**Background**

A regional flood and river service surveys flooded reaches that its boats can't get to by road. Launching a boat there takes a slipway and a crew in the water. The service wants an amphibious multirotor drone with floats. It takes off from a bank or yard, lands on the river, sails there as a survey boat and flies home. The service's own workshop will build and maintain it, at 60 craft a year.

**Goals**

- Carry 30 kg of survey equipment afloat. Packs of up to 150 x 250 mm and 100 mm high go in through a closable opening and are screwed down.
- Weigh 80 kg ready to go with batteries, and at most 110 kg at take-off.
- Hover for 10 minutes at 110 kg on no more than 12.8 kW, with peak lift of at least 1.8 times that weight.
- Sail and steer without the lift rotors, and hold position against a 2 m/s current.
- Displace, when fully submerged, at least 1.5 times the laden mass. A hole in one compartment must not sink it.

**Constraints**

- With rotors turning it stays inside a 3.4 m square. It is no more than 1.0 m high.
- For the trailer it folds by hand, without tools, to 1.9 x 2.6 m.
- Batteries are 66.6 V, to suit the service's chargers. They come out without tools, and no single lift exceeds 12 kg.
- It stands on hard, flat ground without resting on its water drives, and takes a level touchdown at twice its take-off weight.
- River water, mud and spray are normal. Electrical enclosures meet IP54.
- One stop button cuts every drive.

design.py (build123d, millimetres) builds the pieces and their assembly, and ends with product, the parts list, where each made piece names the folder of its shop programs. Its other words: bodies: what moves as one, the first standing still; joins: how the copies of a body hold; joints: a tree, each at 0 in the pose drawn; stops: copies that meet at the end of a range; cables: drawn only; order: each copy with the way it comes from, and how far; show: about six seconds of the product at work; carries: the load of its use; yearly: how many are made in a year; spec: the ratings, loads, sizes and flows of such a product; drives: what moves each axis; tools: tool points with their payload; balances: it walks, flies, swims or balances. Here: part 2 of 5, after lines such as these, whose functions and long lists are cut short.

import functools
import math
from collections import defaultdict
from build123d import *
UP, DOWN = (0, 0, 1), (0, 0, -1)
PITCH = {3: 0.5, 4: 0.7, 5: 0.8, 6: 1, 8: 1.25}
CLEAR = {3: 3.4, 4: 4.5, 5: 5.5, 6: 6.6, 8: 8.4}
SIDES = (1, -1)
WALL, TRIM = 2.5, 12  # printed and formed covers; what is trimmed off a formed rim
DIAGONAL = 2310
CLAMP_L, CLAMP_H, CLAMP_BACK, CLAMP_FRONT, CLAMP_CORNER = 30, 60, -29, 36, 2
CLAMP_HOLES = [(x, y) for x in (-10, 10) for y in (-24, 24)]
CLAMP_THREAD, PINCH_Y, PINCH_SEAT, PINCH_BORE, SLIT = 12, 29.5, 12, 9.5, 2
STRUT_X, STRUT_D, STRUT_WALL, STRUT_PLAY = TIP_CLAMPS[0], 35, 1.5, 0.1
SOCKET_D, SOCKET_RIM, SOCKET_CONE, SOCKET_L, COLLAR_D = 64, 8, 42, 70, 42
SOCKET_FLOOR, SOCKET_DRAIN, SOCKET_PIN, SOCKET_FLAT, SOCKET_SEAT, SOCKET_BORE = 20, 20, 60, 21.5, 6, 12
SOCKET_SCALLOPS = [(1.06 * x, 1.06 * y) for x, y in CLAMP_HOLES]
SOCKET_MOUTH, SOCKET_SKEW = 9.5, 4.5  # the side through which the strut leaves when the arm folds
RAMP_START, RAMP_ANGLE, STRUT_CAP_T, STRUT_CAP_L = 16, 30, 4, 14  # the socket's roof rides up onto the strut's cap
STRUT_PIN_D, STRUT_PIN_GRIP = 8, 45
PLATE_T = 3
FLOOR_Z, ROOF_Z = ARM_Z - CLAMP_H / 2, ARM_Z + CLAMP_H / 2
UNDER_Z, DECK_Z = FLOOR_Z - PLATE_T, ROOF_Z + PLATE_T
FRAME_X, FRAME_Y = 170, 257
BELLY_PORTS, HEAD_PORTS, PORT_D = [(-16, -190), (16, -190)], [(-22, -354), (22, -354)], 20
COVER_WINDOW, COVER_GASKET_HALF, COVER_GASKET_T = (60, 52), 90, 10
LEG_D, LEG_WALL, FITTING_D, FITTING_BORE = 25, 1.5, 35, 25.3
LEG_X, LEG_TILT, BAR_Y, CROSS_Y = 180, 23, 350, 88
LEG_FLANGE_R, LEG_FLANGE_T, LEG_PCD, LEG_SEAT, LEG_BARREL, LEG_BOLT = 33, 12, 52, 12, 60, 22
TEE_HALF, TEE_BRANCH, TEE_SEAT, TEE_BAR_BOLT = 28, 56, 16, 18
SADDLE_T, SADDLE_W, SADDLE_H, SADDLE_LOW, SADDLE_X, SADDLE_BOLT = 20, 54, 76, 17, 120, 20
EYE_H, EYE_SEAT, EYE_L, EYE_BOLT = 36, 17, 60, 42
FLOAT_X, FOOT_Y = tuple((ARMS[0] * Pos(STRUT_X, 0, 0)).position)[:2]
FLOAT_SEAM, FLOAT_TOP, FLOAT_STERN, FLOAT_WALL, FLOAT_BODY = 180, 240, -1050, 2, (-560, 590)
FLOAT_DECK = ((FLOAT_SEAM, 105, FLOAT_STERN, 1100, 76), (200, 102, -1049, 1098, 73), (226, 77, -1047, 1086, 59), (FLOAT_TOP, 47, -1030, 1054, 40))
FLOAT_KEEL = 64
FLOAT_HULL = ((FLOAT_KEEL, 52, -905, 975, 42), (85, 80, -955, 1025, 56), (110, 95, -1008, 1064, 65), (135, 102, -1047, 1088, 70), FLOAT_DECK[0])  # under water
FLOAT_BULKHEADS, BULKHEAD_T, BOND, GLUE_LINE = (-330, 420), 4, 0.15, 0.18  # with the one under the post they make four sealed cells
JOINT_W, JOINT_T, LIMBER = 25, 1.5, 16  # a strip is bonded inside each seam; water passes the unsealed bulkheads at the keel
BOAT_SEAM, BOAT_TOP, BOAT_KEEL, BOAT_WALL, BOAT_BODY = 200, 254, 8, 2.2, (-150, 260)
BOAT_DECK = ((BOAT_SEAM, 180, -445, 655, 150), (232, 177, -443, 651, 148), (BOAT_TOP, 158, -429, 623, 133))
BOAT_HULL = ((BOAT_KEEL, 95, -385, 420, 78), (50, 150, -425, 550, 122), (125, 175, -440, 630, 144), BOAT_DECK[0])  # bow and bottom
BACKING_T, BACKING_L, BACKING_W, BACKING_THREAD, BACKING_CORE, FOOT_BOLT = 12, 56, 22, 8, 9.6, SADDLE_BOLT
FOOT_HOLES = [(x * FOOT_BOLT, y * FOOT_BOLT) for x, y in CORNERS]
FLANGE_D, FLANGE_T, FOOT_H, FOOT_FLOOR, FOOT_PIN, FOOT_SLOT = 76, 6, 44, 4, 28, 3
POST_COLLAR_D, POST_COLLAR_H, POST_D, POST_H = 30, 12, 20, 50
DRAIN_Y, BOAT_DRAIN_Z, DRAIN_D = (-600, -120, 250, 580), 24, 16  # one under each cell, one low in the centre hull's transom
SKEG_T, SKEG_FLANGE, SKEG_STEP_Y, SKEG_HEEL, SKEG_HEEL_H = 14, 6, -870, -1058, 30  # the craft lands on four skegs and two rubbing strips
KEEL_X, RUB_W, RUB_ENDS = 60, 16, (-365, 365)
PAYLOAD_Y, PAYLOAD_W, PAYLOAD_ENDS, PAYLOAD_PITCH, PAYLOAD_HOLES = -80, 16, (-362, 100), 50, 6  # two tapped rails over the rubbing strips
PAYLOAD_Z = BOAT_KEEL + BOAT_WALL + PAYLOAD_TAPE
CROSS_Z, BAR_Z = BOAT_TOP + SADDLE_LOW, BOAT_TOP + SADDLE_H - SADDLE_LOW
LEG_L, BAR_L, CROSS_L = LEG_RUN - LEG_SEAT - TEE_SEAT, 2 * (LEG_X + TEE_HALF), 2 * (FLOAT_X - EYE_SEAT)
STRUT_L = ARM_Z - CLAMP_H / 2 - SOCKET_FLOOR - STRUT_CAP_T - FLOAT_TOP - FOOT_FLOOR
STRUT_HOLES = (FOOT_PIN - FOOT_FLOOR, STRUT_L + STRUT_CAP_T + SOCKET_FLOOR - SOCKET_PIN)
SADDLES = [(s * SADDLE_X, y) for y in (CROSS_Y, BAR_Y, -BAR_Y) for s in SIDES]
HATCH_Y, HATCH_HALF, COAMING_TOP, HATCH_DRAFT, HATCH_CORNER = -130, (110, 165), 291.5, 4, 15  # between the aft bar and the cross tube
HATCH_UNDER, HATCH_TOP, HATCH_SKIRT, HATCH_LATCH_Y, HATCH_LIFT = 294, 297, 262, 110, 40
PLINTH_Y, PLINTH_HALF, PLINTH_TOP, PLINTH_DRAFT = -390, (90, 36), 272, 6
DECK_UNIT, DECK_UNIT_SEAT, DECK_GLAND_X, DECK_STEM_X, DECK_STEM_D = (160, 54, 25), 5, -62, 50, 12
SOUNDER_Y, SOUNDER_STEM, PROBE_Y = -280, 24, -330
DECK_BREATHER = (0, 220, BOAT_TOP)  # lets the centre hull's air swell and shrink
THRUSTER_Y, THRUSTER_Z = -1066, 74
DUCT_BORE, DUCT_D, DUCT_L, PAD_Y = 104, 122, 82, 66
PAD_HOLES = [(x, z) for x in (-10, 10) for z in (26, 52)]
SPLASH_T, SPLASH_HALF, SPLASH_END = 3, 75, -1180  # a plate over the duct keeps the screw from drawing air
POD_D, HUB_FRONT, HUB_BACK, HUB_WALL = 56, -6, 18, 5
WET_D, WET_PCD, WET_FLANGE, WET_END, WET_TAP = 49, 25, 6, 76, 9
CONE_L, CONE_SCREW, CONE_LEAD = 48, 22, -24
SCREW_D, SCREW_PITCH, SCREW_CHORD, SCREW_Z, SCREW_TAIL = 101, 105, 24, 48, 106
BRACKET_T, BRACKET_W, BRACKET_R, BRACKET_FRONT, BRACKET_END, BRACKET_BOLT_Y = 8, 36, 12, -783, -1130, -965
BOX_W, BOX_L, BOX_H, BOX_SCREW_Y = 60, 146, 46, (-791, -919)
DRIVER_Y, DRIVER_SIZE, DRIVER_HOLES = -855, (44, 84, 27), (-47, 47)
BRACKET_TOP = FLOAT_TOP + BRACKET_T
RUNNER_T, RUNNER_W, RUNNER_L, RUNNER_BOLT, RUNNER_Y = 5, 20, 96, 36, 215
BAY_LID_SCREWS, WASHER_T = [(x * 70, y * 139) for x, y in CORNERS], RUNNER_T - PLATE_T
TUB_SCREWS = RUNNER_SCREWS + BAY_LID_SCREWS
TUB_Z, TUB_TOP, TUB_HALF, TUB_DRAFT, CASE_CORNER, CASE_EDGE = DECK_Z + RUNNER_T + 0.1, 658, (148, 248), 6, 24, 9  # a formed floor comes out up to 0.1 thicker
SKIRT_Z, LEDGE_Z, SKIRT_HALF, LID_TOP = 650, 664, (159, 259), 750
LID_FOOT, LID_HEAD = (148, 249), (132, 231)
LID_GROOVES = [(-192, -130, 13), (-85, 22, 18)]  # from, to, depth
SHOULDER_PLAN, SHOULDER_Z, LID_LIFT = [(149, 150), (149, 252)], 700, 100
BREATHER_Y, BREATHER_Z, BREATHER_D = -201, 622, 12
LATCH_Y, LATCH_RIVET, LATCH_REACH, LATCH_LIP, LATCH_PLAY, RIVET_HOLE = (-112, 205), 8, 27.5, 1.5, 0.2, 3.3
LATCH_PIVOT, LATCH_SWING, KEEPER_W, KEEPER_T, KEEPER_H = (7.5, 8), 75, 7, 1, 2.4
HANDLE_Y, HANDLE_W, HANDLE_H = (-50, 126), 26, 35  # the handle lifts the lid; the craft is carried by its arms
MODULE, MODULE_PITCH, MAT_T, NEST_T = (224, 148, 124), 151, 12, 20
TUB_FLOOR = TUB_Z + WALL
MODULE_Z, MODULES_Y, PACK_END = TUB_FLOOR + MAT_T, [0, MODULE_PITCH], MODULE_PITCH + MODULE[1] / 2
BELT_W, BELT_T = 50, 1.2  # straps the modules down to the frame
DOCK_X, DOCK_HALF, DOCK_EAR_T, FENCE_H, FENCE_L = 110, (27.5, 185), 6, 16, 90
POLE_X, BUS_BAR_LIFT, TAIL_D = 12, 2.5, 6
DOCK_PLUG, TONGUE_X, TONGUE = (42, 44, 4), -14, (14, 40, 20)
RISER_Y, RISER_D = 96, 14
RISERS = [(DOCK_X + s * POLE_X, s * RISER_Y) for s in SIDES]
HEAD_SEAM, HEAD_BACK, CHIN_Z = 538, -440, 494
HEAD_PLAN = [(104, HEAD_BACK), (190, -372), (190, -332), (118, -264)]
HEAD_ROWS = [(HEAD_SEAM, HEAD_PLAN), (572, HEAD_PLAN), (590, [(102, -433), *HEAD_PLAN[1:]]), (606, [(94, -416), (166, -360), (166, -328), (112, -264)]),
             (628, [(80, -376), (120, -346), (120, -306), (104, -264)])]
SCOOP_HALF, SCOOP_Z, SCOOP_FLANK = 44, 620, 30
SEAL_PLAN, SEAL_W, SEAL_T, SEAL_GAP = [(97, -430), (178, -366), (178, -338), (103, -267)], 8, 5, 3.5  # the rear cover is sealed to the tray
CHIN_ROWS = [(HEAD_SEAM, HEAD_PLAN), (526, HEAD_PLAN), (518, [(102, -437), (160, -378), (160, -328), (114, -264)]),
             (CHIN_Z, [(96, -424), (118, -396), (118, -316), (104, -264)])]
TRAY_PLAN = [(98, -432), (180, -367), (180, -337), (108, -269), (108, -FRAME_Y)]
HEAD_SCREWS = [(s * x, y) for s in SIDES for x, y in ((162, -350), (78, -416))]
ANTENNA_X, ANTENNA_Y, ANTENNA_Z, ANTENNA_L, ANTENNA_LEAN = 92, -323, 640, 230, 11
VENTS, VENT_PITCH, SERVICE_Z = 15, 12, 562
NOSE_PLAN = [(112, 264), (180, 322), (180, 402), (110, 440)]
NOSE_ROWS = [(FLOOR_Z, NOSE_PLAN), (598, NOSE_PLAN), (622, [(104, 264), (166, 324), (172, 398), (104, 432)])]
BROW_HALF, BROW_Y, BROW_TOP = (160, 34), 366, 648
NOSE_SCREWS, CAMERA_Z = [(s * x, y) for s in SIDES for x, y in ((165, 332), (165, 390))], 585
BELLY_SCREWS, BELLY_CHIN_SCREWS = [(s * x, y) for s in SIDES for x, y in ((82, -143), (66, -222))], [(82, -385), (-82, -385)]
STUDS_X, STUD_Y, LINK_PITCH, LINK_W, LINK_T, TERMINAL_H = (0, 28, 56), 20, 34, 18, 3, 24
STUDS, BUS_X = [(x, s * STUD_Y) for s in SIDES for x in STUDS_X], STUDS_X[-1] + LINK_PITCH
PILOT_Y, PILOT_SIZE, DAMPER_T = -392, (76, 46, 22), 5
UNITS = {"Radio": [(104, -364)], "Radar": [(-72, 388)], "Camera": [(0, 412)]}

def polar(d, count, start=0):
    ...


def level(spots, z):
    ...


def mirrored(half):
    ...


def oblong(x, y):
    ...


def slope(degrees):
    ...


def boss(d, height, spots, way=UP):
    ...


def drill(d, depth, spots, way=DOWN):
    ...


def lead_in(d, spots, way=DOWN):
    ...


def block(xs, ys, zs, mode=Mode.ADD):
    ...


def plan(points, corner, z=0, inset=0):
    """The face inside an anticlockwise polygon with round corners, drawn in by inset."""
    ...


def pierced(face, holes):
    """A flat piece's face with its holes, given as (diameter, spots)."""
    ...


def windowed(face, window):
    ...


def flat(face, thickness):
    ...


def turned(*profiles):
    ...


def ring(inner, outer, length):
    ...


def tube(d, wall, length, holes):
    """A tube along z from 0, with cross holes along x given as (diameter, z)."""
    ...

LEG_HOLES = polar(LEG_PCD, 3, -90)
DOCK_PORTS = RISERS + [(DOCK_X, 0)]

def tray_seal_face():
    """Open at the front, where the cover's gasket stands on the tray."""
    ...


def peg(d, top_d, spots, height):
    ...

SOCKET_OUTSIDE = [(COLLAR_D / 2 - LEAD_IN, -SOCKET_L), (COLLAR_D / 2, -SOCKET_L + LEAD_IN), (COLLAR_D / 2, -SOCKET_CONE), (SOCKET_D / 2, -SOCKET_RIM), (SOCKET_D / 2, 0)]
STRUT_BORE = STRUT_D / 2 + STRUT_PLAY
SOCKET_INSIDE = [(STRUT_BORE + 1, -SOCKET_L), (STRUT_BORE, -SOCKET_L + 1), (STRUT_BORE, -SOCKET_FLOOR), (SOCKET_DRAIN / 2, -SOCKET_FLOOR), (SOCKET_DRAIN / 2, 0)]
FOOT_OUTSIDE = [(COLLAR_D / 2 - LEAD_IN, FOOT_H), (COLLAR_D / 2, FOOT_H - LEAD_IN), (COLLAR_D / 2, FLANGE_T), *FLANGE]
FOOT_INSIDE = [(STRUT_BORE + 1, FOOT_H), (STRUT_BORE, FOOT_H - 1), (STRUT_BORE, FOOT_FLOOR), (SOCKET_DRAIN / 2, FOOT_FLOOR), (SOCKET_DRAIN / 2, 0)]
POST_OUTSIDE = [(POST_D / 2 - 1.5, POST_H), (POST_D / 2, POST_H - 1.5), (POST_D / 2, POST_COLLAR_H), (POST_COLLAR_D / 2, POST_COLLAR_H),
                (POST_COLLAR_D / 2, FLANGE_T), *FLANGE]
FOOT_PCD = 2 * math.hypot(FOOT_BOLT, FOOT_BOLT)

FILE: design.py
def socket_gate():
    half = STRUT_BORE + 0.1
    return Rot(0, 0, SOCKET_SKEW) * Face(Wire.make_polygon(level(mirrored([(half, 0), (half, SOCKET_MOUTH), (half + SOCKET_D, SOCKET_MOUTH + SOCKET_D)]), -SOCKET_L)))


def make_strut_socket():
    with BuildPart() as part:
        add(turned(SOCKET_OUTSIDE, SOCKET_INSIDE[::-1]))
        block((-SOCKET_D, -SOCKET_FLAT), (-SOCKET_D, SOCKET_D), (-SOCKET_L, 0), Mode.SUBTRACT)
        extrude(socket_gate(), amount=SOCKET_L - SOCKET_FLOOR, dir=UP, mode=Mode.SUBTRACT)
        with BuildSketch(Plane.YZ.rotated((0, 0, SOCKET_SKEW))):
            rim = SOCKET_D / 2 + 2
            Polygon((RAMP_START, -SOCKET_FLOOR), (rim, -SOCKET_FLOOR), (rim, (rim - RAMP_START) * slope(RAMP_ANGLE) - SOCKET_FLOOR), align=None)
        extrude(amount=SOCKET_D / 2, both=True, mode=Mode.SUBTRACT)
        drill(CLEAR[5], SOCKET_L, level(CLAMP_HOLES, 0))
        drill(SOCKET_BORE, SOCKET_L, level(SOCKET_SCALLOPS, -SOCKET_SEAT))
        drill(STRUT_PIN_D, SOCKET_D, [(-SOCKET_D / 2, 0, -SOCKET_PIN)], (1, 0, 0))
    return part.part


CAP_PLUG = STRUT_D / 2 - STRUT_WALL - 0.1
STRUT_CAP = [(CAP_PLUG - 1, -STRUT_CAP_L), (CAP_PLUG, 1 - STRUT_CAP_L), (CAP_PLUG, 0), (STRUT_D / 2, 0), (STRUT_D / 2, STRUT_CAP_T - 2)]
STRUT_CROWN = [(STRUT_D / 2 - 2 / slope(RAMP_ANGLE), STRUT_CAP_T), STRUT_CAP[-1]]


def make_strut_cap():
    return turned([(0, -STRUT_CAP_L)], STRUT_CAP, STRUT_CROWN[:1], [(0, STRUT_CAP_T)])


def foot_slot():
    """The slots let the keels be lined up."""
    with BuildSketch() as sketch:
        with Locations((FOOT_PCD / 2, 0)):
            SlotCenterToCenter(FOOT_SLOT, CLEAR[5], rotation=90)
    return sketch.face()


def make_strut_foot():
    with BuildPart() as part:
        add(turned(FOOT_OUTSIDE, FOOT_INSIDE[::-1]))
        extrude([Rot(0, 0, 90 * k) * foot_slot() for k in range(4)], amount=FLANGE_T, dir=UP, mode=Mode.SUBTRACT)
        drill(CLEAR[5], FLANGE_D, [(-FLANGE_D / 2, 0, FOOT_PIN)], (1, 0, 0))
    return part.part


def make_float_post():
    with BuildPart() as part:
        add(turned([(0, POST_H)], POST_OUTSIDE, [(0, 0)]))
        drill(CLEAR[5], FLANGE_T, level(FOOT_HOLES, FLANGE_T))
        drill(CLEAR[5], POST_D, [(0, -POST_D / 2, CROSS_Z - FLOAT_TOP)], (0, 1, 0))
    return part.part


STRUT_DRILLS = [(CLEAR[5], STRUT_HOLES[0]), (STRUT_PIN_D + 0.5, STRUT_HOLES[1])]
LEG_DRILLS = [(CLEAR[5], LEG_BOLT), (CLEAR[5], LEG_L - LEG_BOLT)]
BAR_DRILLS = [(CLEAR[5], TEE_HALF + TEE_BAR_BOLT), (CLEAR[5], BAR_L - TEE_HALF - TEE_BAR_BOLT)]
CROSS_DRILLS = [(CLEAR[5], EYE_BOLT - EYE_SEAT), (CLEAR[5], CROSS_L - EYE_BOLT + EYE_SEAT)]


def make_strut():
    return tube(STRUT_D, STRUT_WALL, STRUT_L, STRUT_DRILLS)


def make_leg():
    return tube(LEG_D, LEG_WALL, LEG_L, LEG_DRILLS)


def make_cross_bar():
    return tube(LEG_D, LEG_WALL, BAR_L, BAR_DRILLS)


def make_cross_tube():
    return tube(LEG_D, LEG_WALL, CROSS_L, CROSS_DRILLS)


def bolt_seat(spot, way):
    """A cross hole through a printed barrel, with a flat pad at each end."""
    start = Vector(spot) - Vector(way) * (FITTING_D / 2)
    boss(12, FITTING_D, [start], way)
    drill(CLEAR[5], FITTING_D, [start], way)


LEG_WAY = Vector(0, math.sin(math.radians(LEG_TILT)), -math.cos(math.radians(LEG_TILT)))
LEG_ACROSS = Vector(0, -LEG_WAY.Z, LEG_WAY.Y)


def make_leg_socket():
    with BuildPart() as part:
        boss(FITTING_D, LEG_BARREL, [(0, 0, 0)], LEG_WAY)
        block((-FITTING_D, FITTING_D), (-FITTING_D, FITTING_D), (0, FITTING_D), Mode.SUBTRACT)
        boss(2 * LEG_FLANGE_R, LEG_FLANGE_T, [(0, 0, 0)], DOWN)
        bolt_seat(LEG_WAY * (LEG_SEAT + LEG_BOLT), LEG_ACROSS)
        drill(FITTING_BORE, LEG_BARREL, [LEG_WAY * LEG_SEAT], LEG_WAY)
        lead_in(FITTING_BORE, [LEG_WAY * LEG_BARREL], -LEG_WAY)
        drill(6, LEG_FLANGE_T, level(LEG_HOLES, 0))
    return part.part


def make_leg_tee():
    """The bar runs along x, the leg rises along z; the bar's bolt is on the -x side."""
    with BuildPart() as part:
        boss(FITTING_D + 1, 2 * TEE_HALF, [(-TEE_HALF, 0, 0)], (1, 0, 0))
        boss(FITTING_D - 1, TEE_BRANCH, [(0, 0, 0)])
        bolt_seat((0, 0, TEE_SEAT + LEG_BOLT), (0, 1, 0))
        drill(CLEAR[5], 2 * FITTING_D, [(-TEE_BAR_BOLT, -FITTING_D, 0)], (0, 1, 0))
        for side in SIDES:
            drill(11, 5, [(-TEE_BAR_BOLT, side * FITTING_D / 2, 0)], (0, side, 0))
            lead_in(FITTING_BORE, [(side * TEE_HALF, 0, 0)], (-side, 0, 0))
        drill(FITTING_BORE, 2 * TEE_HALF, [(-TEE_HALF, 0, 0)], (1, 0, 0))
        drill(FITTING_BORE, TEE_BRANCH, [(0, 0, TEE_SEAT)], UP)
        lead_in(FITTING_BORE, [(0, 0, TEE_BRANCH)])
    return part.part


def make_tube_eye():
    with BuildPart() as part:
        boss(FITTING_D - 1, EYE_H, [(0, 0, -EYE_H / 2)])
        boss(FITTING_D - 2, EYE_L, [(0, 0, 0)], (-1, 0, 0))
        for x in (0, -EYE_BOLT):
            bolt_seat((x, 0, 0), (0, 1, 0))
        drill(FITTING_BORE, EYE_L, [(-EYE_SEAT, 0, 0)], (-1, 0, 0))
        lead_in(FITTING_BORE, [(-EYE_L, 0, 0)], (1, 0, 0))
        drill(POST_D + 0.5, EYE_H, [(0, 0, EYE_H / 2)])
        lead_in(POST_D + 0.5, [(0, 0, -EYE_H / 2)], UP)
    return part.part


SADDLE_BORE_Z = SADDLE_H / 2 - SADDLE_LOW


def saddle_face():
    return plan(oblong(SADDLE_W / 2, SADDLE_H / 2), CLAMP_CORNER)


def make_saddle():
    """The slit bore holds the tube; turned over, the same saddle holds it low."""
    with BuildPart() as part:
        extrude(Plane.YZ * saddle_face(), amount=SADDLE_T / 2, both=True)
        bores = [(SADDLE_T / 2, 0, s * SADDLE_BORE_Z) for s in SIDES]
        drill(LEG_D, SADDLE_T, bores, (-1, 0, 0))
        for side in SIDES:
            lead_in(LEG_D, [(side * x, y, z) for x, y, z in bores], (-side, 0, 0))
        block((-SADDLE_T, SADDLE_T), (0, SADDLE_W), (SADDLE_BORE_Z - SLIT / 2, SADDLE_BORE_Z + SLIT / 2), Mode.SUBTRACT)
        drill(CLEAR[5], SADDLE_H, [(0, s * SADDLE_BOLT, SADDLE_H / 2) for s in SIDES])
    return part.part


# ======== Hulls
def faired(rows, z):
    """Half beam, stern, bow and transom at a height, on the rows' polygon with its knuckles eased."""
    def straight(h):
        a, b = next(((a, b) for a, b in zip(rows, rows[1:]) if h <= b[0]), rows[-2:])
        return [u + (v - u) * (h - a[0]) / (b[0] - a[0]) for u, v in zip(a[1:], b[1:])]

    ease = 0.85 * min(b[0] - a[0] for a, b in zip(rows, rows[1:]))
    return [sum(column) / 21 for column in zip(*(straight(z + ease * k / 10) for k in range(-10, 11)))]


def side_points(rows, body, z):
    """The starboard waterline as four parabolas (quarter, run, entry, stem): points with their outward normals."""
    half, stern, bow, tail = faired(rows, z)
    quarter, hip = Vector(tail, stern + 24), Vector(half, (stern + body[0]) / 2)
    shoulder, cheek = Vector(half, (body[1] + bow) / 2), Vector(0.6 * half, bow - 0.14 * (bow - body[1]))
    reach = lambda a, b, y: a + (b - a) * ((y - a.Y) / (b.Y - a.Y))
    curves = [(Vector(tail - min(22, 0.6 * tail), stern), reach(quarter, hip, stern), quarter), (quarter, hip, Vector(half, body[0])),
              (Vector(half, body[1]), shoulder, cheek), (cheek, reach(shoulder, cheek, bow), Vector(0, bow))]
    return [[(a * (1 - t) ** 2 + b * (2 * t * (1 - t)) + c * t * t, ((b - a) * (1 - t) + (c - b) * t).cross(Vector(UP)).normalized())
             for t in (k / 6 for k in range(7))] for a, b, c in curves]


def inset_points(rows, body, z, wall):
    """The same points, one wall further in, measured square to the skin."""
    near = [(side_points(rows, body, z + wall * math.sin(a)), wall * math.cos(a)) for a in map(math.radians, range(-80, 81, 10) if wall else [0])]
    return [[p - n * max(c - (other[i][j][0] - p).dot(n) for other, c in near) + Vector(0, 0, z) for j, (p, n) in enumerate(run)] for i,
            run in enumerate(side_points(rows, body, z))]


def waterline(rows, body, z, wall):
    runs = inset_points(rows, body, z, wall)
    runs += [[Vector(-p.X, p.Y, p.Z) for p in reversed(run)] for run in reversed(runs)]
    edges = []
    for run, after in zip(runs, runs[1:] + runs[:1]):
        edges.append(Edge.make_spline(run, parameters=list(range(7))))
        if (after[0] - run[-1]).length > 1:
            edges.append(Edge.make_line(run[-1], after[0]))
    return Wire(edges)


@functools.cache
def hull_body(rows, body, seam, wall=0, past=0):
    """A deck or bottom from its seam to its flat; with wall, the room inside, which runs past the seam."""
    end = rows[0][0] + rows[-1][0] - seam
    way = math.copysign(1, end - seam)
    first, last, count = seam - way * past, end - way * wall, 24
    return Solid.make_loft([waterline(rows, body, first + (last - first) * k / count, wall) for k in range(count + 1)])


def hull_shell(rows, body, seam, wall):
    with BuildPart() as part:
        add(hull_body(rows, body, seam))
        add(hull_body(rows, body, seam, wall, TRIM), mode=Mode.SUBTRACT)
        block((-DIAGONAL, DIAGONAL), (-DIAGONAL, DIAGONAL), (seam - GLUE_LINE / 2, seam + GLUE_LINE / 2), Mode.SUBTRACT)
    return part.part


def inner_half_beam(rows, body, y, z, wall):
    points = [p for run in inset_points(rows, body, z, wall) for p in run]
    a, b = next((a, b) for a, b in zip(points, points[1:]) if a.Y < y <= b.Y)
    return a.X + (b.X - a.X) * (y - a.Y) / (b.Y - a.Y)


def inner_outline(hull, deck, wall, reach):
    """Two runs of (reach, z), from the keel to the seam and from there to the deck."""
    curves = []
    for rows, low, high in ((hull, hull[0][0] + wall + BOND, deck[0][0]), (deck, deck[0][0], deck[-1][0] - wall - BOND)):
        curves.append([(reach(rows, z), z) for z in (low + (high - low) * k / 20 for k in range(21))])
    curves[1][0] = curves[0][-1] = min(curves[0][-1], curves[1][0], key=lambda point: abs(point[0]))
    return curves


def joint_levels(hull, deck, more=0):
    seam, half = deck[0][0], JOINT_W / 2 + more
    return [(hull, seam - half), (deck, seam), (deck, seam + half / 2), (deck, seam + half)]


def joint_strip(hull, deck, body, wall):
    with BuildPart() as part:
        for inset, more, mode in ((BOND, 0, Mode.ADD), (BOND + JOINT_T, 0.1, Mode.SUBTRACT)):
            add(Solid.make_loft([waterline(rows, body, z, wall + inset) for rows, z in joint_levels(hull, deck, more)], ruled=True), mode=mode)
    return part.part


def joint_notch(hull, deck, reach):
    """Where the joint strip passes a bulkhead."""
    floor = [(reach(rows, z), z) for rows, z in joint_levels(hull, deck, 0.3)]
    return Face(Wire.make_polygon(floor + [(x + math.copysign(20, x), z) for x, z in (floor[-1], floor[0])]))


def notch(x, z, width):
    return Pos(x, z) * plan(oblong(width / 2 + 0.3, BACKING_T), 0.2)


def bulkhead_face(hull, deck, body, wall, y, above=(), below=(), windows=()):
    """Backing plates and rails lie in its notches, given as (x, width), and so pass their load to the whole hull."""
    def reach(inset, side=1):
        return lambda rows, z: side * min(inner_half_beam(rows, body, y + s * BULKHEAD_T / 2, z, wall + inset) for s in SIDES)

    curves = inner_outline(hull, deck, wall, reach(BOND))
    keel, top = curves[0][0], curves[1][-1]
    with BuildSketch() as sketch:
        with BuildLine():
            for side in SIDES:
                for curve in curves:
                    Spline([(side * x, z) for x, z in curve])
            for x, z in (keel, top):
                Line((-x, z), (x, z))
        make_face()
        cuts = [joint_notch(hull, deck, reach(JOINT_T + 3 * BOND, side)) for side in SIDES]
        for cut in (*cuts, *windows, *(notch(x, top[1], width) for x, width in above), *(notch(x, keel[1], width) for x, width in below)):
            add(cut, mode=Mode.SUBTRACT)
    return sketch.face()


def round_window(x, y, d):
    return Face(Wire.make_circle(d / 2, Plane((x, y, 0))))


STRIP_HOLES = [(0, s * SADDLE_BOLT) for s in SIDES]
CROSS_HOLES = [(y, x) for x, y in STRIP_HOLES]
FLOAT_HOLES = [(CLEAR[5], [(x, at + y) for at in (FOOT_Y, CROSS_Y, -FOOT_Y) for x, y in FOOT_HOLES] + [(x, BRACKET_BOLT_Y + y) for x, y in STRIP_HOLES])]
STERN_SKEG_Y = (-FOOT_Y, SKEG_STEP_Y)
BOW_SKEG_HOLES, STERN_SKEG_HOLES = [(x, FOOT_Y + y) for x, y in FOOT_HOLES], [(x, at + y) for at in STERN_SKEG_Y for x, y in CROSS_HOLES]
KEEL_HOLES = [(CLEAR[5], BOW_SKEG_HOLES + STERN_SKEG_HOLES), (DRAIN_D, [(0, y) for y in DRAIN_Y])]
DECK_UNIT_SCREWS = [(x, PLINTH_Y + y) for x, y in CROSS_HOLES]
SADDLE_SCREWS = [(x, at + y) for x, at in SADDLES for _, y in STRIP_HOLES]
BOAT_HOLES = [(CLEAR[5], level(SADDLE_SCREWS, BOAT_TOP) + level(DECK_UNIT_SCREWS, PLINTH_TOP)), (DECK_STEM_D + 0.5, [(DECK_STEM_X, PLINTH_Y, PLINTH_TOP)]),
              (BREATHER_D + 0.2, [DECK_BREATHER])]
TRANSOM = [Vector(0, faired(BOAT_HULL, BOAT_DRAIN_Z + s)[1], BOAT_DRAIN_Z + s) for s in (-1, 0, 1)]
BOAT_DRAIN = Plane(TRANSOM[1], x_dir=(1, 0, 0), z_dir=Vector(1, 0, 0).cross(TRANSOM[2] - TRANSOM[0]))


def latch_place(side, y, ledge, lean, half, base):
    """A latch on a wall that is half from the middle at the height base and leans out; its lip lies on a keeper on the ledge. Its own z is out of the wall, y is up."""
    t = math.radians(lean)
    z = ledge + LATCH_PLAY + LATCH_LIP - LATCH_REACH * math.cos(t) - WALL * math.sin(t)
    return Location(Plane((side * (half + LATCH_PLAY / 2 + (z - base) * math.tan(t)), y, z), x_dir=(0, side, 0), z_dir=(side * math.cos(t), 0, -math.sin(t))))


CASE_LATCHES = [latch_place(s, y, LEDGE_Z, TUB_DRAFT, TUB_HALF[0] + BOND, TUB_Z) for s in SIDES for y in LATCH_Y]
HATCH_LATCHES = [latch_place(s, HATCH_Y + t * HATCH_LATCH_Y, HATCH_TOP, -HATCH_DRAFT, HATCH_HALF[0], BOAT_TOP) for s in SIDES for t in SIDES]


def keeper(latch, ledge):
    """On the starboard side, at y = 0 and z = 0 on its ledge. Its ramp runs round the latch's pivot, so no pull on the lid opens the hook."""
    pivot, lip = ((abs(p.X), p.Z - ledge) for p in ((latch * Pos(0, *spot)).position for spot in (LATCH_PIVOT, (LATCH_REACH + KEEPER_T, -WALL))))
    with BuildPart(mode=Mode.PRIVATE) as part:
        with BuildSketch(Plane.XZ):
            with Locations(pivot):
                Circle(math.dist(pivot, lip) - LATCH_LIP - 0.05)
            with Locations((lip[0], 0)):
                Rectangle(KEEPER_W, KEEPER_T, align=(Align.CENTER, Align.MIN))
                Rectangle(KEEPER_W, KEEPER_H, align=(Align.CENTER, Align.MIN), mode=Mode.INTERSECT)
        extrude(amount=LATCH_HALF, both=True)
    return part.part


def keeper_places(latches, ledge):
    return [Pos(0, at.position.Y, ledge) * Rot(0, 0, 0 if at.position.X > 0 else 180) for at in latches]


def rivet_holes(latches):
    """Each hole as its mouth and its way in."""
    return [((at * Pos(s * LATCH_RIVET, 0, 0)).position, -at.z_axis.direction) for at in latches for s in SIDES]


def make_float_hull():
    with BuildPart() as part:
        add(hull_shell(FLOAT_HULL, FLOAT_BODY, FLOAT_SEAM, FLOAT_WALL))
        for d, spots in KEEL_HOLES:
            drill(d, 10, level(spots, FLOAT_KEEL - 1), UP)
    return part.part


def make_float_deck():
    with BuildPart() as part:
        add(hull_shell(FLOAT_DECK, FLOAT_BODY, FLOAT_SEAM, FLOAT_WALL))
        for d, spots in FLOAT_HOLES:
            drill(d, 10, level(spots, FLOAT_TOP + 1))
    return part.part


def make_centre_hull():
    with BuildPart() as part:
        add(hull_shell(BOAT_HULL, BOAT_BODY, BOAT_SEAM, BOAT_WALL))
        drill(SOUNDER_STEM + 0.5, 10, [(0, SOUNDER_Y, BOAT_KEEL - 1)], UP)
        drill(DRAIN_D, 6, [BOAT_DRAIN.origin + BOAT_DRAIN.z_dir], -BOAT_DRAIN.z_dir)
    return part.part


def coaming_face(z, inset):
    lean = (z - BOAT_TOP) * slope(HATCH_DRAFT)
    return Pos(0, HATCH_Y) * plan(oblong(*HATCH_HALF), HATCH_CORNER, z, lean + inset)


def plinth(bottom, inset):
    with BuildPart(mode=Mode.PRIVATE) as part:
        loft([Pos(0, PLINTH_Y) * plan(oblong(*PLINTH_HALF), 10, z, inset + (z - BOAT_TOP) * slope(PLINTH_DRAFT)) for z in (bottom, PLINTH_TOP - inset)], ruled=True)
        fillet(part.edges().group_by(Axis.Z)[-1], 2 if inset else 3.5)
    return part.part


def make_centre_deck():
    with BuildPart() as part:
        add(hull_shell(BOAT_DECK, BOAT_BODY, BOAT_SEAM, BOAT_WALL))
        fillet(part.faces().filter_by(GeomType.PLANE).sort_by(Axis.Z)[-1].edges(), BOAT_WALL)
        loft([coaming_face(z, inset) for z, inset in ((BOAT_TOP, -0.4), (BOAT_TOP + 0.4, 0), (COAMING_TOP, 0))], ruled=True)
        loft([coaming_face(z, BOAT_WALL) for z in (BOAT_TOP - 5, COAMING_TOP + 1)], mode=Mode.SUBTRACT)
        add(plinth(BOAT_TOP - 1, 0))
        add(plinth(BOAT_TOP - 5, BOAT_WALL), mode=Mode.SUBTRACT)
        for d, spots in BOAT_HOLES:
            drill(d, 5, spots)
        for spot, way in rivet_holes(HATCH_LATCHES):
            drill(RIVET_HOLE, 6, [spot - way], way)
    return part.part

def make_hatch_lid():
    gap = 0.6
    with BuildPart() as part:
        loft([coaming_face(z, -gap - WALL) for z in (HATCH_SKIRT, HATCH_TOP)])
        chamfer(part.edges().group_by(Axis.Z)[-1], 1)
        loft([coaming_face(z, -gap) for z in (HATCH_SKIRT, HATCH_UNDER)], mode=Mode.SUBTRACT)
        for at in HATCH_LATCHES:
            x, y, z = at.position
            block((x - 10, x + 10), (y - 14, y + 14), (HATCH_SKIRT, z + 11), Mode.SUBTRACT)
        add([at * keeper(HATCH_LATCHES[0], HATCH_TOP) for at in keeper_places(HATCH_LATCHES, HATCH_TOP)])
    return part.part


HATCH_GASKET_T, LID_GASKET_T = 4, 5


def hatch_gasket_face():
    outer, inner = (Pos(0, 0, -HATCH_UNDER) * coaming_face(HATCH_UNDER, inset) for inset in (-0.4, 7))
    return Face(outer.outer_wire(), [inner.outer_wire()])


def make_hatch_gasket():
    return flat(hatch_gasket_face(), HATCH_GASKET_T)


def float_bulkhead_face(y):
    """Those under the struts carry a skeg's backing too, and let water pass beside it."""
    above, below = [(0, BACKING_L)] * (y not in FLOAT_BULKHEADS), [(0, BACKING_L + LIMBER)] * (abs(y) == FOOT_Y)
    return bulkhead_face(FLOAT_HULL, FLOAT_DECK, FLOAT_BODY, FLOAT_WALL, y, above, below)


def centre_bulkhead_face(y):
    rails = [notch(s * KEEL_X, PAYLOAD_Z + BOND, PAYLOAD_W) for s in SIDES if y < PAYLOAD_ENDS[1]]
    return bulkhead_face(BOAT_HULL, BOAT_DECK, BOAT_BODY, BOAT_WALL, y, [(s * SADDLE_X, BACKING_W) for s in SIDES], [(0, LIMBER)], [round_window(0, 130, 170), *rails])


def stern_web_face():
    """On the float's middle plane, as (y, z): it leads the loads of thruster and skeg to the aft bulkhead."""
    def reach(inset):
        return lambda rows, z: inset_points(rows, FLOAT_BODY, z, FLOAT_WALL + inset)[0][0].Y

    curves = inner_outline(FLOAT_HULL, FLOAT_DECK, FLOAT_WALL, reach(BOND))
    front, low, high = -FOOT_Y - BULKHEAD_T / 2, curves[0][0], curves[1][-1]
    with BuildSketch() as sketch:
        with BuildLine():
            for curve in curves:
                Spline(curve)
            Polyline(high, (front, high[1]), (front, low[1]), low)
        make_face()
        for cut in (round_window(-810, 152, 80), joint_notch(FLOAT_HULL, FLOAT_DECK, reach(JOINT_T + 3 * BOND)),
                    *(notch(y, high[1], BACKING_L) for y in (-FOOT_Y, BRACKET_BOLT_Y)), *(notch(y, low[1], BACKING_W) for y in STERN_SKEG_Y)):
            add(cut, mode=Mode.SUBTRACT)
    return sketch.face()


def make_float_bulkhead():
    return flat(float_bulkhead_face(FLOAT_BULKHEADS[0]), BULKHEAD_T)


def make_float_post_bulkhead():
    return flat(float_bulkhead_face(CROSS_Y), BULKHEAD_T)


def make_float_fore_bulkhead():
    return flat(float_bulkhead_face(FOOT_Y), BULKHEAD_T)


def make_float_aft_bulkhead():
    return flat(float_bulkhead_face(-FOOT_Y), BULKHEAD_T)


def make_stern_web():
    return flat(stern_web_face(), BULKHEAD_T)


def make_centre_bulkhead():
    return flat(centre_bulkhead_face(CROSS_Y), BULKHEAD_T)


def make_centre_fore_bulkhead():
    return flat(centre_bulkhead_face(BAR_Y), BULKHEAD_T)


def make_centre_aft_bulkhead():
    return flat(centre_bulkhead_face(-BAR_Y), BULKHEAD_T)


def foot_backing_face():
    return plan(oblong(BACKING_L / 2, BACKING_L / 2), 6)


def backing_strip_face():
    return plan(oblong(BACKING_W / 2, BACKING_L / 2), 6)


def backing(face, holes):
    """Bonded to a skin with z = 0; its threads are blind, so no water follows a screw."""
    core = 5 - PITCH[5]
    with BuildPart() as part:
        extrude(face, amount=BACKING_T, dir=UP)
        drill(5, BACKING_THREAD, level(holes, 0), UP)
        drill(core, BACKING_CORE, level(holes, 0), UP)
        add(peg(core, 0.2, level(holes, BACKING_CORE), 0.3 * core), mode=Mode.SUBTRACT)
    return part.part


def make_foot_backing():
    return backing(foot_backing_face(), FOOT_HOLES)


def make_backing_strip():
    return backing(backing_strip_face(), STRIP_HOLES)


PAYLOAD_TAPS = [(0, PAYLOAD_Y + PAYLOAD_PITCH * (k - (PAYLOAD_HOLES - 1) / 2)) for k in range(PAYLOAD_HOLES)]


def payload_rail_face():
    return Face(Wire.make_polygon(mirrored([(PAYLOAD_W / 2, y) for y in PAYLOAD_ENDS])))


def make_payload_rail():
    return backing(payload_rail_face(), PAYLOAD_TAPS)


def rubbing_strip_face():
    return plan(mirrored([(RUB_W / 2, y) for y in RUB_ENDS]), RUB_W / 2 - 1)


def make_rubbing_strip():
    return flat(rubbing_strip_face(), BOAT_KEEL)


def skeg(profile, holes):
    """A fin, given as (y, z), under a flange that takes in its screws."""
    ends = [min(y for _, y in holes) - 18, max(y for _, y in holes) + 18]
    with BuildPart() as part:
        with BuildSketch(Plane.YZ) as side:
            Polygon(*profile(*ends), align=None)
            fillet([v for v in side.vertices() if v.Y < FLOAT_KEEL - 1], 12)
        extrude(amount=SKEG_T / 2, both=True)
        fillet([edge for face in part.faces().filter_by(Axis.X) for edge in face.edges() if edge.center().Z < FLOAT_KEEL - 1], 4)
        extrude(plan(mirrored([(BACKING_L / 2, y) for y in ends]), 10, FLOAT_KEEL), amount=SKEG_FLANGE, dir=DOWN)
        drill(CLEAR[5], SKEG_FLANGE, level(holes, FLOAT_KEEL))
    return part.part


def make_bow_skeg():
    return skeg(lambda aft, fore: [(aft + 2, FLOAT_KEEL), (aft + 2, 0), (fore - 30, 0), (fore - 2, FLOAT_KEEL)], BOW_SKEG_HOLES)


def make_stern_skeg():
    """Its heel runs on under the thruster's cone and takes the ground before the duct."""
    return skeg(lambda aft, fore: [(aft + 2, FLOAT_KEEL), (SKEG_HEEL, SKEG_HEEL_H), (SKEG_HEEL, 0), (fore - 50, 0), (fore - 2, FLOAT_KEEL)], STERN_SKEG_HOLES)


# ======== Thruster
TAB_Z, STRIP_Y = THRUSTER_Z + PAD_Y + SPLASH_T, FLOAT_STERN - 0.5
BRACKET_TAPS = [(3, [(0, DRIVER_Y + y) for y in DRIVER_HOLES]), (4, [(x, y) for x, y in zip((0, 10), BOX_SCREW_Y)])]
TAB_HOLES = [(x, THRUSTER_Y - z) for x, z in PAD_HOLES]
WET_BOLTS = polar(WET_PCD, 4, 45)


WET_LEAD = (BRACKET_W / 2 + 5, STRIP_Y - 8)


def splash_plate_face():
    face = plan(mirrored([(SPLASH_HALF - 20, SPLASH_END), (SPLASH_HALF, SPLASH_END + 40), (SPLASH_HALF, STRIP_Y)]), 10)
    with BuildSketch() as sketch:
        add(pierced(face, [(CLEAR[4], TAB_HOLES)]))
        with Locations((WET_LEAD[0] - 2, STRIP_Y)):
            SlotOverall(32, 14, rotation=90, mode=Mode.SUBTRACT)
    return sketch.face()


def make_splash_plate():
    return flat(splash_plate_face(), SPLASH_T)


def make_thruster_bracket():
    t = BRACKET_T
    with BuildPart() as part:
        with BuildSketch(Plane.YZ) as side:
            Polygon((BRACKET_FRONT, FLOAT_TOP), (BRACKET_FRONT, BRACKET_TOP), (STRIP_Y - t, BRACKET_TOP), (STRIP_Y - t, TAB_Z + t), (BRACKET_END, TAB_Z + t),
                    (BRACKET_END, TAB_Z), (STRIP_Y, TAB_Z), (STRIP_Y, FLOAT_TOP), align=None)
            for corners, r in ((((STRIP_Y, FLOAT_TOP), (STRIP_Y - t, TAB_Z + t)), BRACKET_R), (((STRIP_Y - t, BRACKET_TOP), (STRIP_Y, TAB_Z)), BRACKET_R + t)):
                fillet([v for v in side.vertices() if any(math.dist((v.X, v.Y), c) < 0.01 for c in corners)], r)
        extrude(amount=BRACKET_W / 2, both=True)
        drill(CLEAR[5], t, [(x, BRACKET_BOLT_Y + y, BRACKET_TOP) for x, y in STRIP_HOLES])
        drill(CLEAR[4], t, level(TAB_HOLES, TAB_Z + t))
        for d, spots in BRACKET_TAPS:
            drill(d, t, level(spots, BRACKET_TOP))
    return part.part


BOX_INLET, BOX_OUTLET_Z, BOX_SEAT = (12, 26, 273), BRACKET_TOP + 14, BRACKET_TOP + 6


def make_stern_box():
    back, top, screws = BRACKET_FRONT - BOX_L, FLOAT_TOP + BOX_H, BRACKET_TAPS[1][1]
    with BuildPart() as part:
        for inset, mode in ((0, Mode.ADD), (WALL, Mode.SUBTRACT)):
            rows = [(FLOAT_TOP + 0.5, 0, 0), (top - 14, 0, 0), (top - inset, 5, 26)]
            loft([plan([(-BOX_W / 2 + dx, back + dy), (BOX_W / 2 - dx, back + dy), (BOX_W / 2 - dx, BRACKET_FRONT), (-BOX_W / 2 + dx, BRACKET_FRONT)], 6, z, inset)
                  for z, dx, dy in rows], ruled=True, mode=mode)
        block((-BRACKET_W / 2 - 0.5, BRACKET_W / 2 + 0.5), (back - 1, BRACKET_FRONT + 1), (FLOAT_TOP, BRACKET_TOP + 0.3), Mode.SUBTRACT)
        for (x, y), height in zip(screws, (BOX_H - BRACKET_T - 1, BOX_H - BRACKET_T - 12)):
            boss(13, height, [(x, y, BRACKET_TOP)])
        drill(8.5, BOX_H, level(screws, BOX_SEAT), UP)
        drill(CLEAR[4], BOX_H, level(screws, BRACKET_TOP), UP)
        for side in SIDES:
            block((side * BOX_INLET[0], side * BOX_INLET[1]), (BRACKET_FRONT - 8, BRACKET_FRONT), (FLOAT_TOP, BOX_INLET[2]), Mode.SUBTRACT)
        drill(8, 5, [(-8, back - 1, BOX_OUTLET_Z)], (0, 1, 0))
    return part.part


def make_duct():
    bore, outer = DUCT_BORE / 2, DUCT_D / 2
    with BuildPart() as part:
        with BuildSketch(Plane.XZ):
            with BuildLine():
                Spline((bore, 26), (bore + 1.5, 9), (bore + 6, 0), (outer, 8), (outer - 1.5, 45), (bore + 2.5, DUCT_L), tangents=((0, -1), (-0.15, 1)))
                Polyline((bore + 2.5, DUCT_L), (bore, DUCT_L), (bore, 26))
            make_face()
        revolve(axis=Axis.Z)
        extrude(Plane.XZ.offset(-PAD_Y) * Pos(0, sum(z for _, z in PAD_HOLES) / 4) * plan(oblong(BRACKET_W / 2, 21), 7), amount=PAD_Y - bore - 1, dir=(0, -1, 0))
        with BuildSketch(Plane.YZ) as arm:
            with Locations((0, 12)):
                SlotOverall(12, 5, rotation=90)
        for k in range(4):
            extrude(Rot(0, 0, 90 * k) * arm.sketch, amount=bore + 4)
        boss(POD_D, HUB_BACK - HUB_FRONT, [(0, 0, HUB_FRONT)])
        drill(POD_D - 2 * WALL, HUB_BACK - HUB_FRONT - HUB_WALL, [(0, 0, HUB_FRONT)], UP)
        ears = [(s * CONE_SCREW, 0, HUB_FRONT) for s in SIDES]
        boss(9, HUB_BACK - HUB_FRONT, ears)
        drill(4, 10, ears, UP)
        drill(CLEAR[3], HUB_WALL, level(WET_BOLTS, HUB_BACK))
        drill(12, HUB_WALL, [(0, 0, HUB_BACK)])
        drill(5, 10, [(x, PAD_Y, z) for x, z in PAD_HOLES], (0, -1, 0))
    return part.part


def make_nose_cone():
    ears = [(s * CONE_SCREW, 0, HUB_FRONT) for s in SIDES]
    with BuildPart() as part:
        for inset, mode in ((0, Mode.ADD), (WALL, Mode.SUBTRACT)):
            with BuildSketch(Plane.XZ):
                with Locations((0, HUB_FRONT)):
                    Ellipse(POD_D / 2 - inset, CONE_L - inset)
                    Rectangle(POD_D, CONE_L, align=(Align.MIN, Align.MAX), mode=Mode.INTERSECT)
            revolve(axis=Axis.Z, mode=mode)
        boss(10, 6, ears, DOWN)
        drill(CLEAR[3], 10, ears)
        drill(6.5, CONE_L, [(x, y, z - 5) for x, y, z in ears])
        drill(10, POD_D, [(0, 0, CONE_LEAD)], (0, 1, 0))
    return part.part


WET_TAPS = [(s * WET_TAP, 0) for s in SIDES]


def water_screw(hand):
    start, radius = HUB_BACK + 2, POD_D / 2
    with BuildPart() as blade:
        sections = []
        for r in (radius - 4, 34, 43, SCREW_D / 2 + 1):
            angle = math.degrees(math.atan2(SCREW_PITCH, 2 * math.pi * r))
            with BuildSketch(Plane.YZ.offset(r)) as section:
                with Locations((0, SCREW_Z)):
                    SlotOverall(SCREW_CHORD + 0.25 * r, 5 - 0.05 * r, rotation=hand * angle)
            sections.append(section.sketch)
        loft(sections)
        Cylinder(SCREW_D / 2, 2 * SCREW_TAIL, mode=Mode.INTERSECT)
    with BuildPart() as part:
        with BuildSketch(Plane.XZ):
            with BuildLine():
                Polyline((12, SCREW_TAIL), (0, SCREW_TAIL), (0, start), (radius, start), (radius, WET_END + 2))
                TangentArc((radius, WET_END + 2), (12, SCREW_TAIL), tangent=(0, 1))
            make_face()
        revolve(axis=Axis.Z)
        add([Rot(0, 0, 120 * k + 60) * blade.part for k in range(3)])
        drill(WET_D + 0.4, WET_END - start, [(0, 0, start)], UP)
        lead_in(WET_D + 0.4, [(0, 0, start)], UP)
        drill(CLEAR[3], SCREW_TAIL, level(WET_TAPS, SCREW_TAIL))
        drill(6.5, SCREW_TAIL, level(WET_TAPS, WET_END + 5), UP)
    return part.part


def make_starboard_propeller():
    return water_screw(1)


def make_port_propeller():
    return water_screw(-1)


# ======== Battery case
def tub_body(wall, top=TUB_TOP):
    with BuildPart() as part:
        rows = [plan(oblong(*TUB_HALF), CASE_CORNER, z, wall - (z - TUB_Z) * slope(TUB_DRAFT)) for z in (TUB_Z + wall, top)]
        loft(rows)
        fillet(part.edges().group_by(Axis.Z)[0], CASE_EDGE - wall)
    return part.part


TUB_HOLES = [(CLEAR[5], TUB_SCREWS), (PORT_D, DOCK_PORTS)]
TUB_BREATHER = Plane((-TUB_HALF[0] - (BREATHER_Z - TUB_Z) * slope(TUB_DRAFT), BREATHER_Y, BREATHER_Z), z_dir=(-1, 0, -slope(TUB_DRAFT)))


def make_battery_tub():
    with BuildPart() as part:
        add(tub_body(0))
        add(tub_body(WALL, TUB_TOP + 1), mode=Mode.SUBTRACT)
        for d, spots in TUB_HOLES:
            drill(d, 5, level(spots, TUB_Z), UP)
        for spot, way in rivet_holes(CASE_LATCHES):
            drill(RIVET_HOLE, 6, [spot - way], way)
        drill(BREATHER_D + 0.2, 6, [TUB_BREATHER.origin + TUB_BREATHER.z_dir], -TUB_BREATHER.z_dir)
    return part.part


def lid_plan(half, spread):
    x, y = half
    side = [(x - 18, -y), (x, -y + 18)]
    for start, end, depth in LID_GROOVES:
        side += [(x, start - spread), (x - depth, start + 12 - spread), (x - depth, end - 12 + spread), (x, end + spread)]
    return mirrored(side + [(x, y - 18), (x - 18, y)])


def lid_body(wall, skirt=SKIRT_Z):
    with BuildPart() as crown:
        loft([plan(lid_plan(LID_FOOT, 0), 11, LEDGE_Z - 4, wall), plan(lid_plan(LID_HEAD, 4), 11, LID_TOP - wall, wall)])
        fillet(crown.edges().group_by(Axis.Z)[-1], 7 - wall)
    with BuildPart() as shoulder:
        loft([plan(mirrored(SHOULDER_PLAN), CASE_CORNER, z, wall + (z - LEDGE_Z) * slope(TUB_DRAFT)) for z in (LEDGE_Z - 3.5, SHOULDER_Z - wall)])
        fillet(shoulder.edges().group_by(Axis.Z)[-1], 4.5 - wall)
    with BuildPart() as part:
        loft([plan(oblong(*SKIRT_HALF), CASE_CORNER + 11, z, wall + (z - SKIRT_Z) * slope(4)) for z in (skirt, LEDGE_Z - wall)])
        fillet(part.edges().group_by(Axis.Z)[-1], 4.5 - wall)
        add([crown.part, shoulder.part])
    return part.part


HANDLE_SCREWS = [(0, y) for y in HANDLE_Y]


def make_battery_lid():
    with BuildPart() as part:
        add(lid_body(0))
        add(lid_body(WALL, SKIRT_Z - 1), mode=Mode.SUBTRACT)
        drill(CLEAR[5], 5, level(HANDLE_SCREWS, LID_TOP))
    return part.part


def make_handle():
    back, front = HANDLE_Y
    with BuildPart() as part:
        with BuildSketch(Plane.YZ) as side:
            Polygon((back - 46, 0), (back + 22, 0), (back + 60, HANDLE_H - 11), (front - 32, HANDLE_H - 11), (front - 16, 0), (front + 20, 0),
                    (front - 12, HANDLE_H), (back + 48, HANDLE_H), align=None)
            fillet([v for v in side.vertices() if v.Y > 1], 14)
        extrude(amount=HANDLE_W / 2, both=True)
        fillet([e for f in part.faces().filter_by(Axis.X) for e in f.edges() if e.center().Z > 1], 3)
        drill(6, 10.5, level(HANDLE_SCREWS, 0), UP)
    return part.part


def runner_face():
    return pierced(plan(oblong(RUNNER_L / 2, RUNNER_W / 2), 6), [(CLEAR[5], [(s * RUNNER_BOLT, 0) for s in SIDES])])


def handle_plate_face():
    return pierced(Pos(0, sum(HANDLE_Y) / 2) * plan(oblong(35, 125), 12), [(CLEAR[5], HANDLE_SCREWS)])


def make_handle_plate():
    return flat(handle_plate_face(), PLATE_T)


DOCK_SCREWS = [(x, y) for x, y in BAY_LID_SCREWS if x > 0]
DOCK_EAR, BUS_BAR_TOP = 18, BUS_BAR_LIFT + LINK_T
RISER_L = TUB_FLOOR + BUS_BAR_LIFT - FLOOR_Z - TERMINAL_H


def mat_face():
    with BuildSketch() as sketch:
        add(pierced(plan(oblong(TUB_HALF[0] - 12, TUB_HALF[1] - 12), 16), [(17, [(-x, y) for x, y in DOCK_SCREWS])]))
        add(Pos(DOCK_X, 0) * plan(oblong(*DOCK_HALF), 1, 0, -1), mode=Mode.SUBTRACT)
        for x, y in DOCK_SCREWS:
            add(Pos(x + DOCK_EAR / 2, y) * plan(oblong(DOCK_EAR, DOCK_EAR / 2), 4, 0, -1), mode=Mode.SUBTRACT)
            add(Pos(0, math.copysign(RUNNER_Y + RUNNER_W / 2, y)) * plan(oblong(RUNNER_L / 2, RUNNER_W), 4, 0, -3), mode=Mode.SUBTRACT)
    return sketch.face()


def nest_face():
    with BuildSketch() as sketch:
        add(plan(oblong(TUB_HALF[0] - WALL, TUB_HALF[1] - WALL), CASE_CORNER - WALL))
        for cut in (plan(oblong(MODULE[0] / 2, PACK_END), 4, 0, -0.3), plan(oblong(BELT_W / 2 + 2, PACK_END + 2), 1),
                    Pos(TUB_HALF[0], 0) * plan(oblong(2 * DOCK_HALF[0], DOCK_HALF[1] + 1), 1)):
            add(cut, mode=Mode.SUBTRACT)
    return sketch.face()


def make_battery_dock():
    """The bus bars lie under its roof and the plugs in it; the fences take the modules' side load."""
    fence = MODULE[0] / 2 + 0.5 - DOCK_X
    with BuildPart() as part:
        extrude(plan(oblong(*DOCK_HALF), 4), amount=MAT_T, dir=UP)
        for x, y in DOCK_SCREWS:
            extrude(strip((x - DOCK_X, y), (-DOCK_HALF[0], y), DOCK_EAR), amount=DOCK_EAR_T, dir=UP)
            drill(CLEAR[5], DOCK_EAR_T, [(x - DOCK_X, y, 0)], UP)
        extrude(plan(oblong(*DOCK_HALF), 4, 0, WALL), amount=BUS_BAR_TOP, dir=UP, mode=Mode.SUBTRACT)
        with BuildSketch(Plane.XZ) as post:
            Polygon((fence, MAT_T), (fence + 3, MAT_T), (fence + 3, MAT_T + FENCE_H), (fence + 2, MAT_T + FENCE_H), (fence, MAT_T + FENCE_H - 5), align=None)
        for side in SIDES:
            extrude(Pos(0, side * MODULE_PITCH / 2, 0) * post.sketch, amount=FENCE_L / 2, both=True)
        for y in MODULES_Y:
            extrude(Pos(0, y) * plan(oblong(DOCK_PLUG[0] / 2, DOCK_PLUG[1] / 2), 3, MAT_T, -0.3), amount=DOCK_PLUG[2], dir=DOWN, mode=Mode.SUBTRACT)
        block((-2, 2), (MODULES_Y[0], MODULES_Y[-1]), (MAT_T - DOCK_PLUG[2], MAT_T), Mode.SUBTRACT)
        for d, spots in ((TAIL_D + 0.5, [(s * POLE_X, y) for s in SIDES for y in MODULES_Y]), (12.5, [(x - DOCK_X, y) for x, y in RISERS]), (5, [(0, 0)])):
            drill(d, MAT_T, level(spots, MAT_T))
    return part.part


def bus_bar_face():
    return pierced(plan(oblong(LINK_W / 2, MODULE_PITCH + LINK_W / 2), 6), [(TAIL_D + 0.2, [(0, k * MODULE_PITCH) for k in (-1, 0, 1)]), (CLEAR[6], [(0, RISER_Y)])])


def make_bus_bar():
    return flat(bus_bar_face(), LINK_T)


def make_riser():
    return ring(CLEAR[6], RISER_D, RISER_L)


def make_strap_bridge():
    return flat(runner_face(), RUNNER_T)


def lid_gasket_face():
    grow = (TUB_TOP - TUB_Z) * slope(TUB_DRAFT)
    outer, inner = (plan(oblong(*TUB_HALF), CASE_CORNER, 0, inset - grow) for inset in (0, 8))
    return Face(outer.outer_wire(), [inner.outer_wire()])


def damper_face():
    return plan(oblong(PILOT_SIZE[0] / 2, PILOT_SIZE[1] / 2), 5)


def link_face(holes):
    return pierced(plan(oblong((holes[-1] - holes[0] + LINK_W) / 2, LINK_W / 2), 6).moved(Pos((holes[0] + holes[-1]) / 2, 0)), [(CLEAR[6], [(x, 0) for x in holes])])


def make_tub_runner():
    return flat(runner_face(), RUNNER_T)


def make_battery_mat():
    return flat(mat_face(), MAT_T)


def make_battery_nest():
    return flat(nest_face(), NEST_T)


def make_battery_spacer():
    """It stands where a third module would and carries the strap; one side is open."""
    x, y, high = BELT_W / 2 + 5, MODULE[1] / 2, MODULE[2]
    with BuildPart() as part:
        block((-x, x), (-y, y), (0, high))
        chamfer(part.edges().group_by(Axis.Z)[-1], 1.5)
        block((WALL - x, x + 1), (WALL - y, y - WALL), (WALL, high - WALL), Mode.SUBTRACT)
    return part.part


def make_lid_gasket():
    return flat(lid_gasket_face(), LID_GASKET_T)


def make_damper_pad():
    return flat(damper_face(), DAMPER_T)


FUSE_LINK, BOARD_LINK = (0, LINK_PITCH), (*STUDS_X, BUS_X)


def make_copper_link():
    return flat(link_face(FUSE_LINK), LINK_T)


def make_board_link():
    return flat(link_face(BOARD_LINK), LINK_T)


# ======== Covers
def cover_body(rows, wall=0):
    """A faceted cover through its rows, open at the first; with wall, the room inside."""
    way = math.copysign(1, rows[-1][0] - rows[0][0])
    return Solid.make_loft([plan(mirrored(half), 8, z - way * wall * (k > 0), wall).outer_wire() for k, (z, half) in enumerate(rows)], ruled=True)


def head_body(wall):
    """The rear cover's top dips between the antennas."""
    half, low, rise = SCOOP_HALF + wall * slope(SCOOP_FLANK / 2), SCOOP_Z - wall, 20
    with BuildPart() as part:
        add(cover_body(HEAD_ROWS, wall))
        with BuildSketch(Plane.XZ):
            Polygon(*mirrored([(half, low), (half + rise / slope(SCOOP_FLANK), low + rise)]), align=None)
        extrude(amount=-HEAD_BACK, mode=Mode.SUBTRACT)
    return part.part


def make_rear_cover():
    masts = [(s * ANTENNA_X, ANTENNA_Y) for s in SIDES]
    with BuildPart() as part:
        add(head_body(0))
        for inset, mode in ((0, Mode.ADD), (WALL, Mode.SUBTRACT)):
            add([Solid.make_cone(36 - inset, 15 - inset, 32 - inset, Plane((x, y, ANTENNA_Z - 32))) for x, y in masts], mode=mode)
        add(head_body(WALL), mode=Mode.SUBTRACT)
        extrude(windowed(plan(mirrored(HEAD_PLAN), 8, HEAD_SEAM, 1), plan(mirrored(SEAL_PLAN), SEAL_W + 2, HEAD_SEAM, SEAL_W)), amount=WALL, dir=UP)
        extrude(Pos(0, 0, HEAD_SEAM) * tray_seal_face(), amount=HEAD_SEAM - FLOOR_Z - SEAL_GAP, dir=DOWN)
        with BuildPart(mode=Mode.PRIVATE) as posts:
            boss(11, ANTENNA_Z - FLOOR_Z, level(HEAD_SCREWS, FLOOR_Z))
            add(cover_body([(FLOOR_Z, HEAD_PLAN), *HEAD_ROWS[1:]], 1), mode=Mode.INTERSECT)
        add(posts.part)
        drill(5, 12, level(HEAD_SCREWS, FLOOR_Z), UP)
        drill(6.5, 5, level(masts, ANTENNA_Z))
        block((-COVER_WINDOW[0], COVER_WINDOW[0]), (-FRAME_Y, SEAL_PLAN[-1][1] - SEAL_W - 1), (HEAD_SEAM, FLOOR_Z + COVER_WINDOW[1]), Mode.SUBTRACT)
        block((-13, 13), (HEAD_BACK - 1, HEAD_BACK + 4), (SERVICE_Z - 6, SERVICE_Z + 6), Mode.SUBTRACT)
    return part.part


CHIN_SEAT = UNDER_Z - 5


def make_chin():
    with BuildPart() as part:
        add(cover_body(CHIN_ROWS))
        add(cover_body(CHIN_ROWS, WALL), mode=Mode.SUBTRACT)
        with BuildPart(mode=Mode.PRIVATE) as posts:
            boss(13, UNDER_Z - CHIN_Z, level(HEAD_SCREWS, UNDER_Z), DOWN)
            boss(11, 12, level(BELLY_CHIN_SCREWS, CHIN_Z))
            add(cover_body(CHIN_ROWS, 1), mode=Mode.INTERSECT)
        add(posts.part)
        drill(CLEAR[4], 10, level(HEAD_SCREWS, UNDER_Z))
        drill(8.5, 40, level(HEAD_SCREWS, CHIN_SEAT))
        drill(5, 12, level(BELLY_CHIN_SCREWS, CHIN_Z), UP)
        block((-TRAY_PLAN[-1][0] - 8, TRAY_PLAN[-1][0] + 8), (-FRAME_Y, -FRAME_Y - 16), (UNDER_Z - 0.3, HEAD_SEAM), Mode.SUBTRACT)
        block((-42, 42), (HEAD_PORTS[0][1] - 14, HEAD_PORTS[0][1] + 14), (CHIN_Z - 1, CHIN_Z + 4), Mode.SUBTRACT)
        with BuildSketch(Plane.XZ.offset(-HEAD_BACK)):
            with Locations([((k - (VENTS - 1) / 2) * VENT_PITCH, 508) for k in range(VENTS) if abs(abs((k - (VENTS - 1) / 2) * VENT_PITCH) - HEAD_SCREWS[1][0]) > 9]):
                SlotOverall(16, 5, rotation=90)
        extrude(amount=-17, mode=Mode.SUBTRACT)
    return part.part


def make_front_cover():
    with BuildPart() as part:
        for inset, mode in ((0, Mode.ADD), (WALL, Mode.SUBTRACT)):
            add(cover_body(NOSE_ROWS, inset), mode=mode)
            rows = [(NOSE_ROWS[-1][0] - 4, 0), (BROW_TOP - inset, 5)]
            loft([Pos(0, BROW_Y) * plan(oblong(*BROW_HALF), 12, z, inset + lean) for z, lean in rows], mode=mode)
        for x, y in NOSE_SCREWS:
            boss(11, 14, [(x, y, FLOOR_Z)])
            block((x, math.copysign(NOSE_PLAN[1][0] - 1, x)), (y - 1.5, y + 1.5), (FLOOR_Z, FLOOR_Z + 14))
        drill(5, 12, level(NOSE_SCREWS, FLOOR_Z), UP)
        block((-COVER_WINDOW[0], COVER_WINDOW[0]), (FRAME_Y, FRAME_Y + 12), (FLOOR_Z, FLOOR_Z + COVER_WINDOW[1]), Mode.SUBTRACT)
        drill(20, 5, [(UNITS["Camera"][0][0], NOSE_PLAN[-1][1] + 1, CAMERA_Z)], (0, -1, 0))
    return part.part
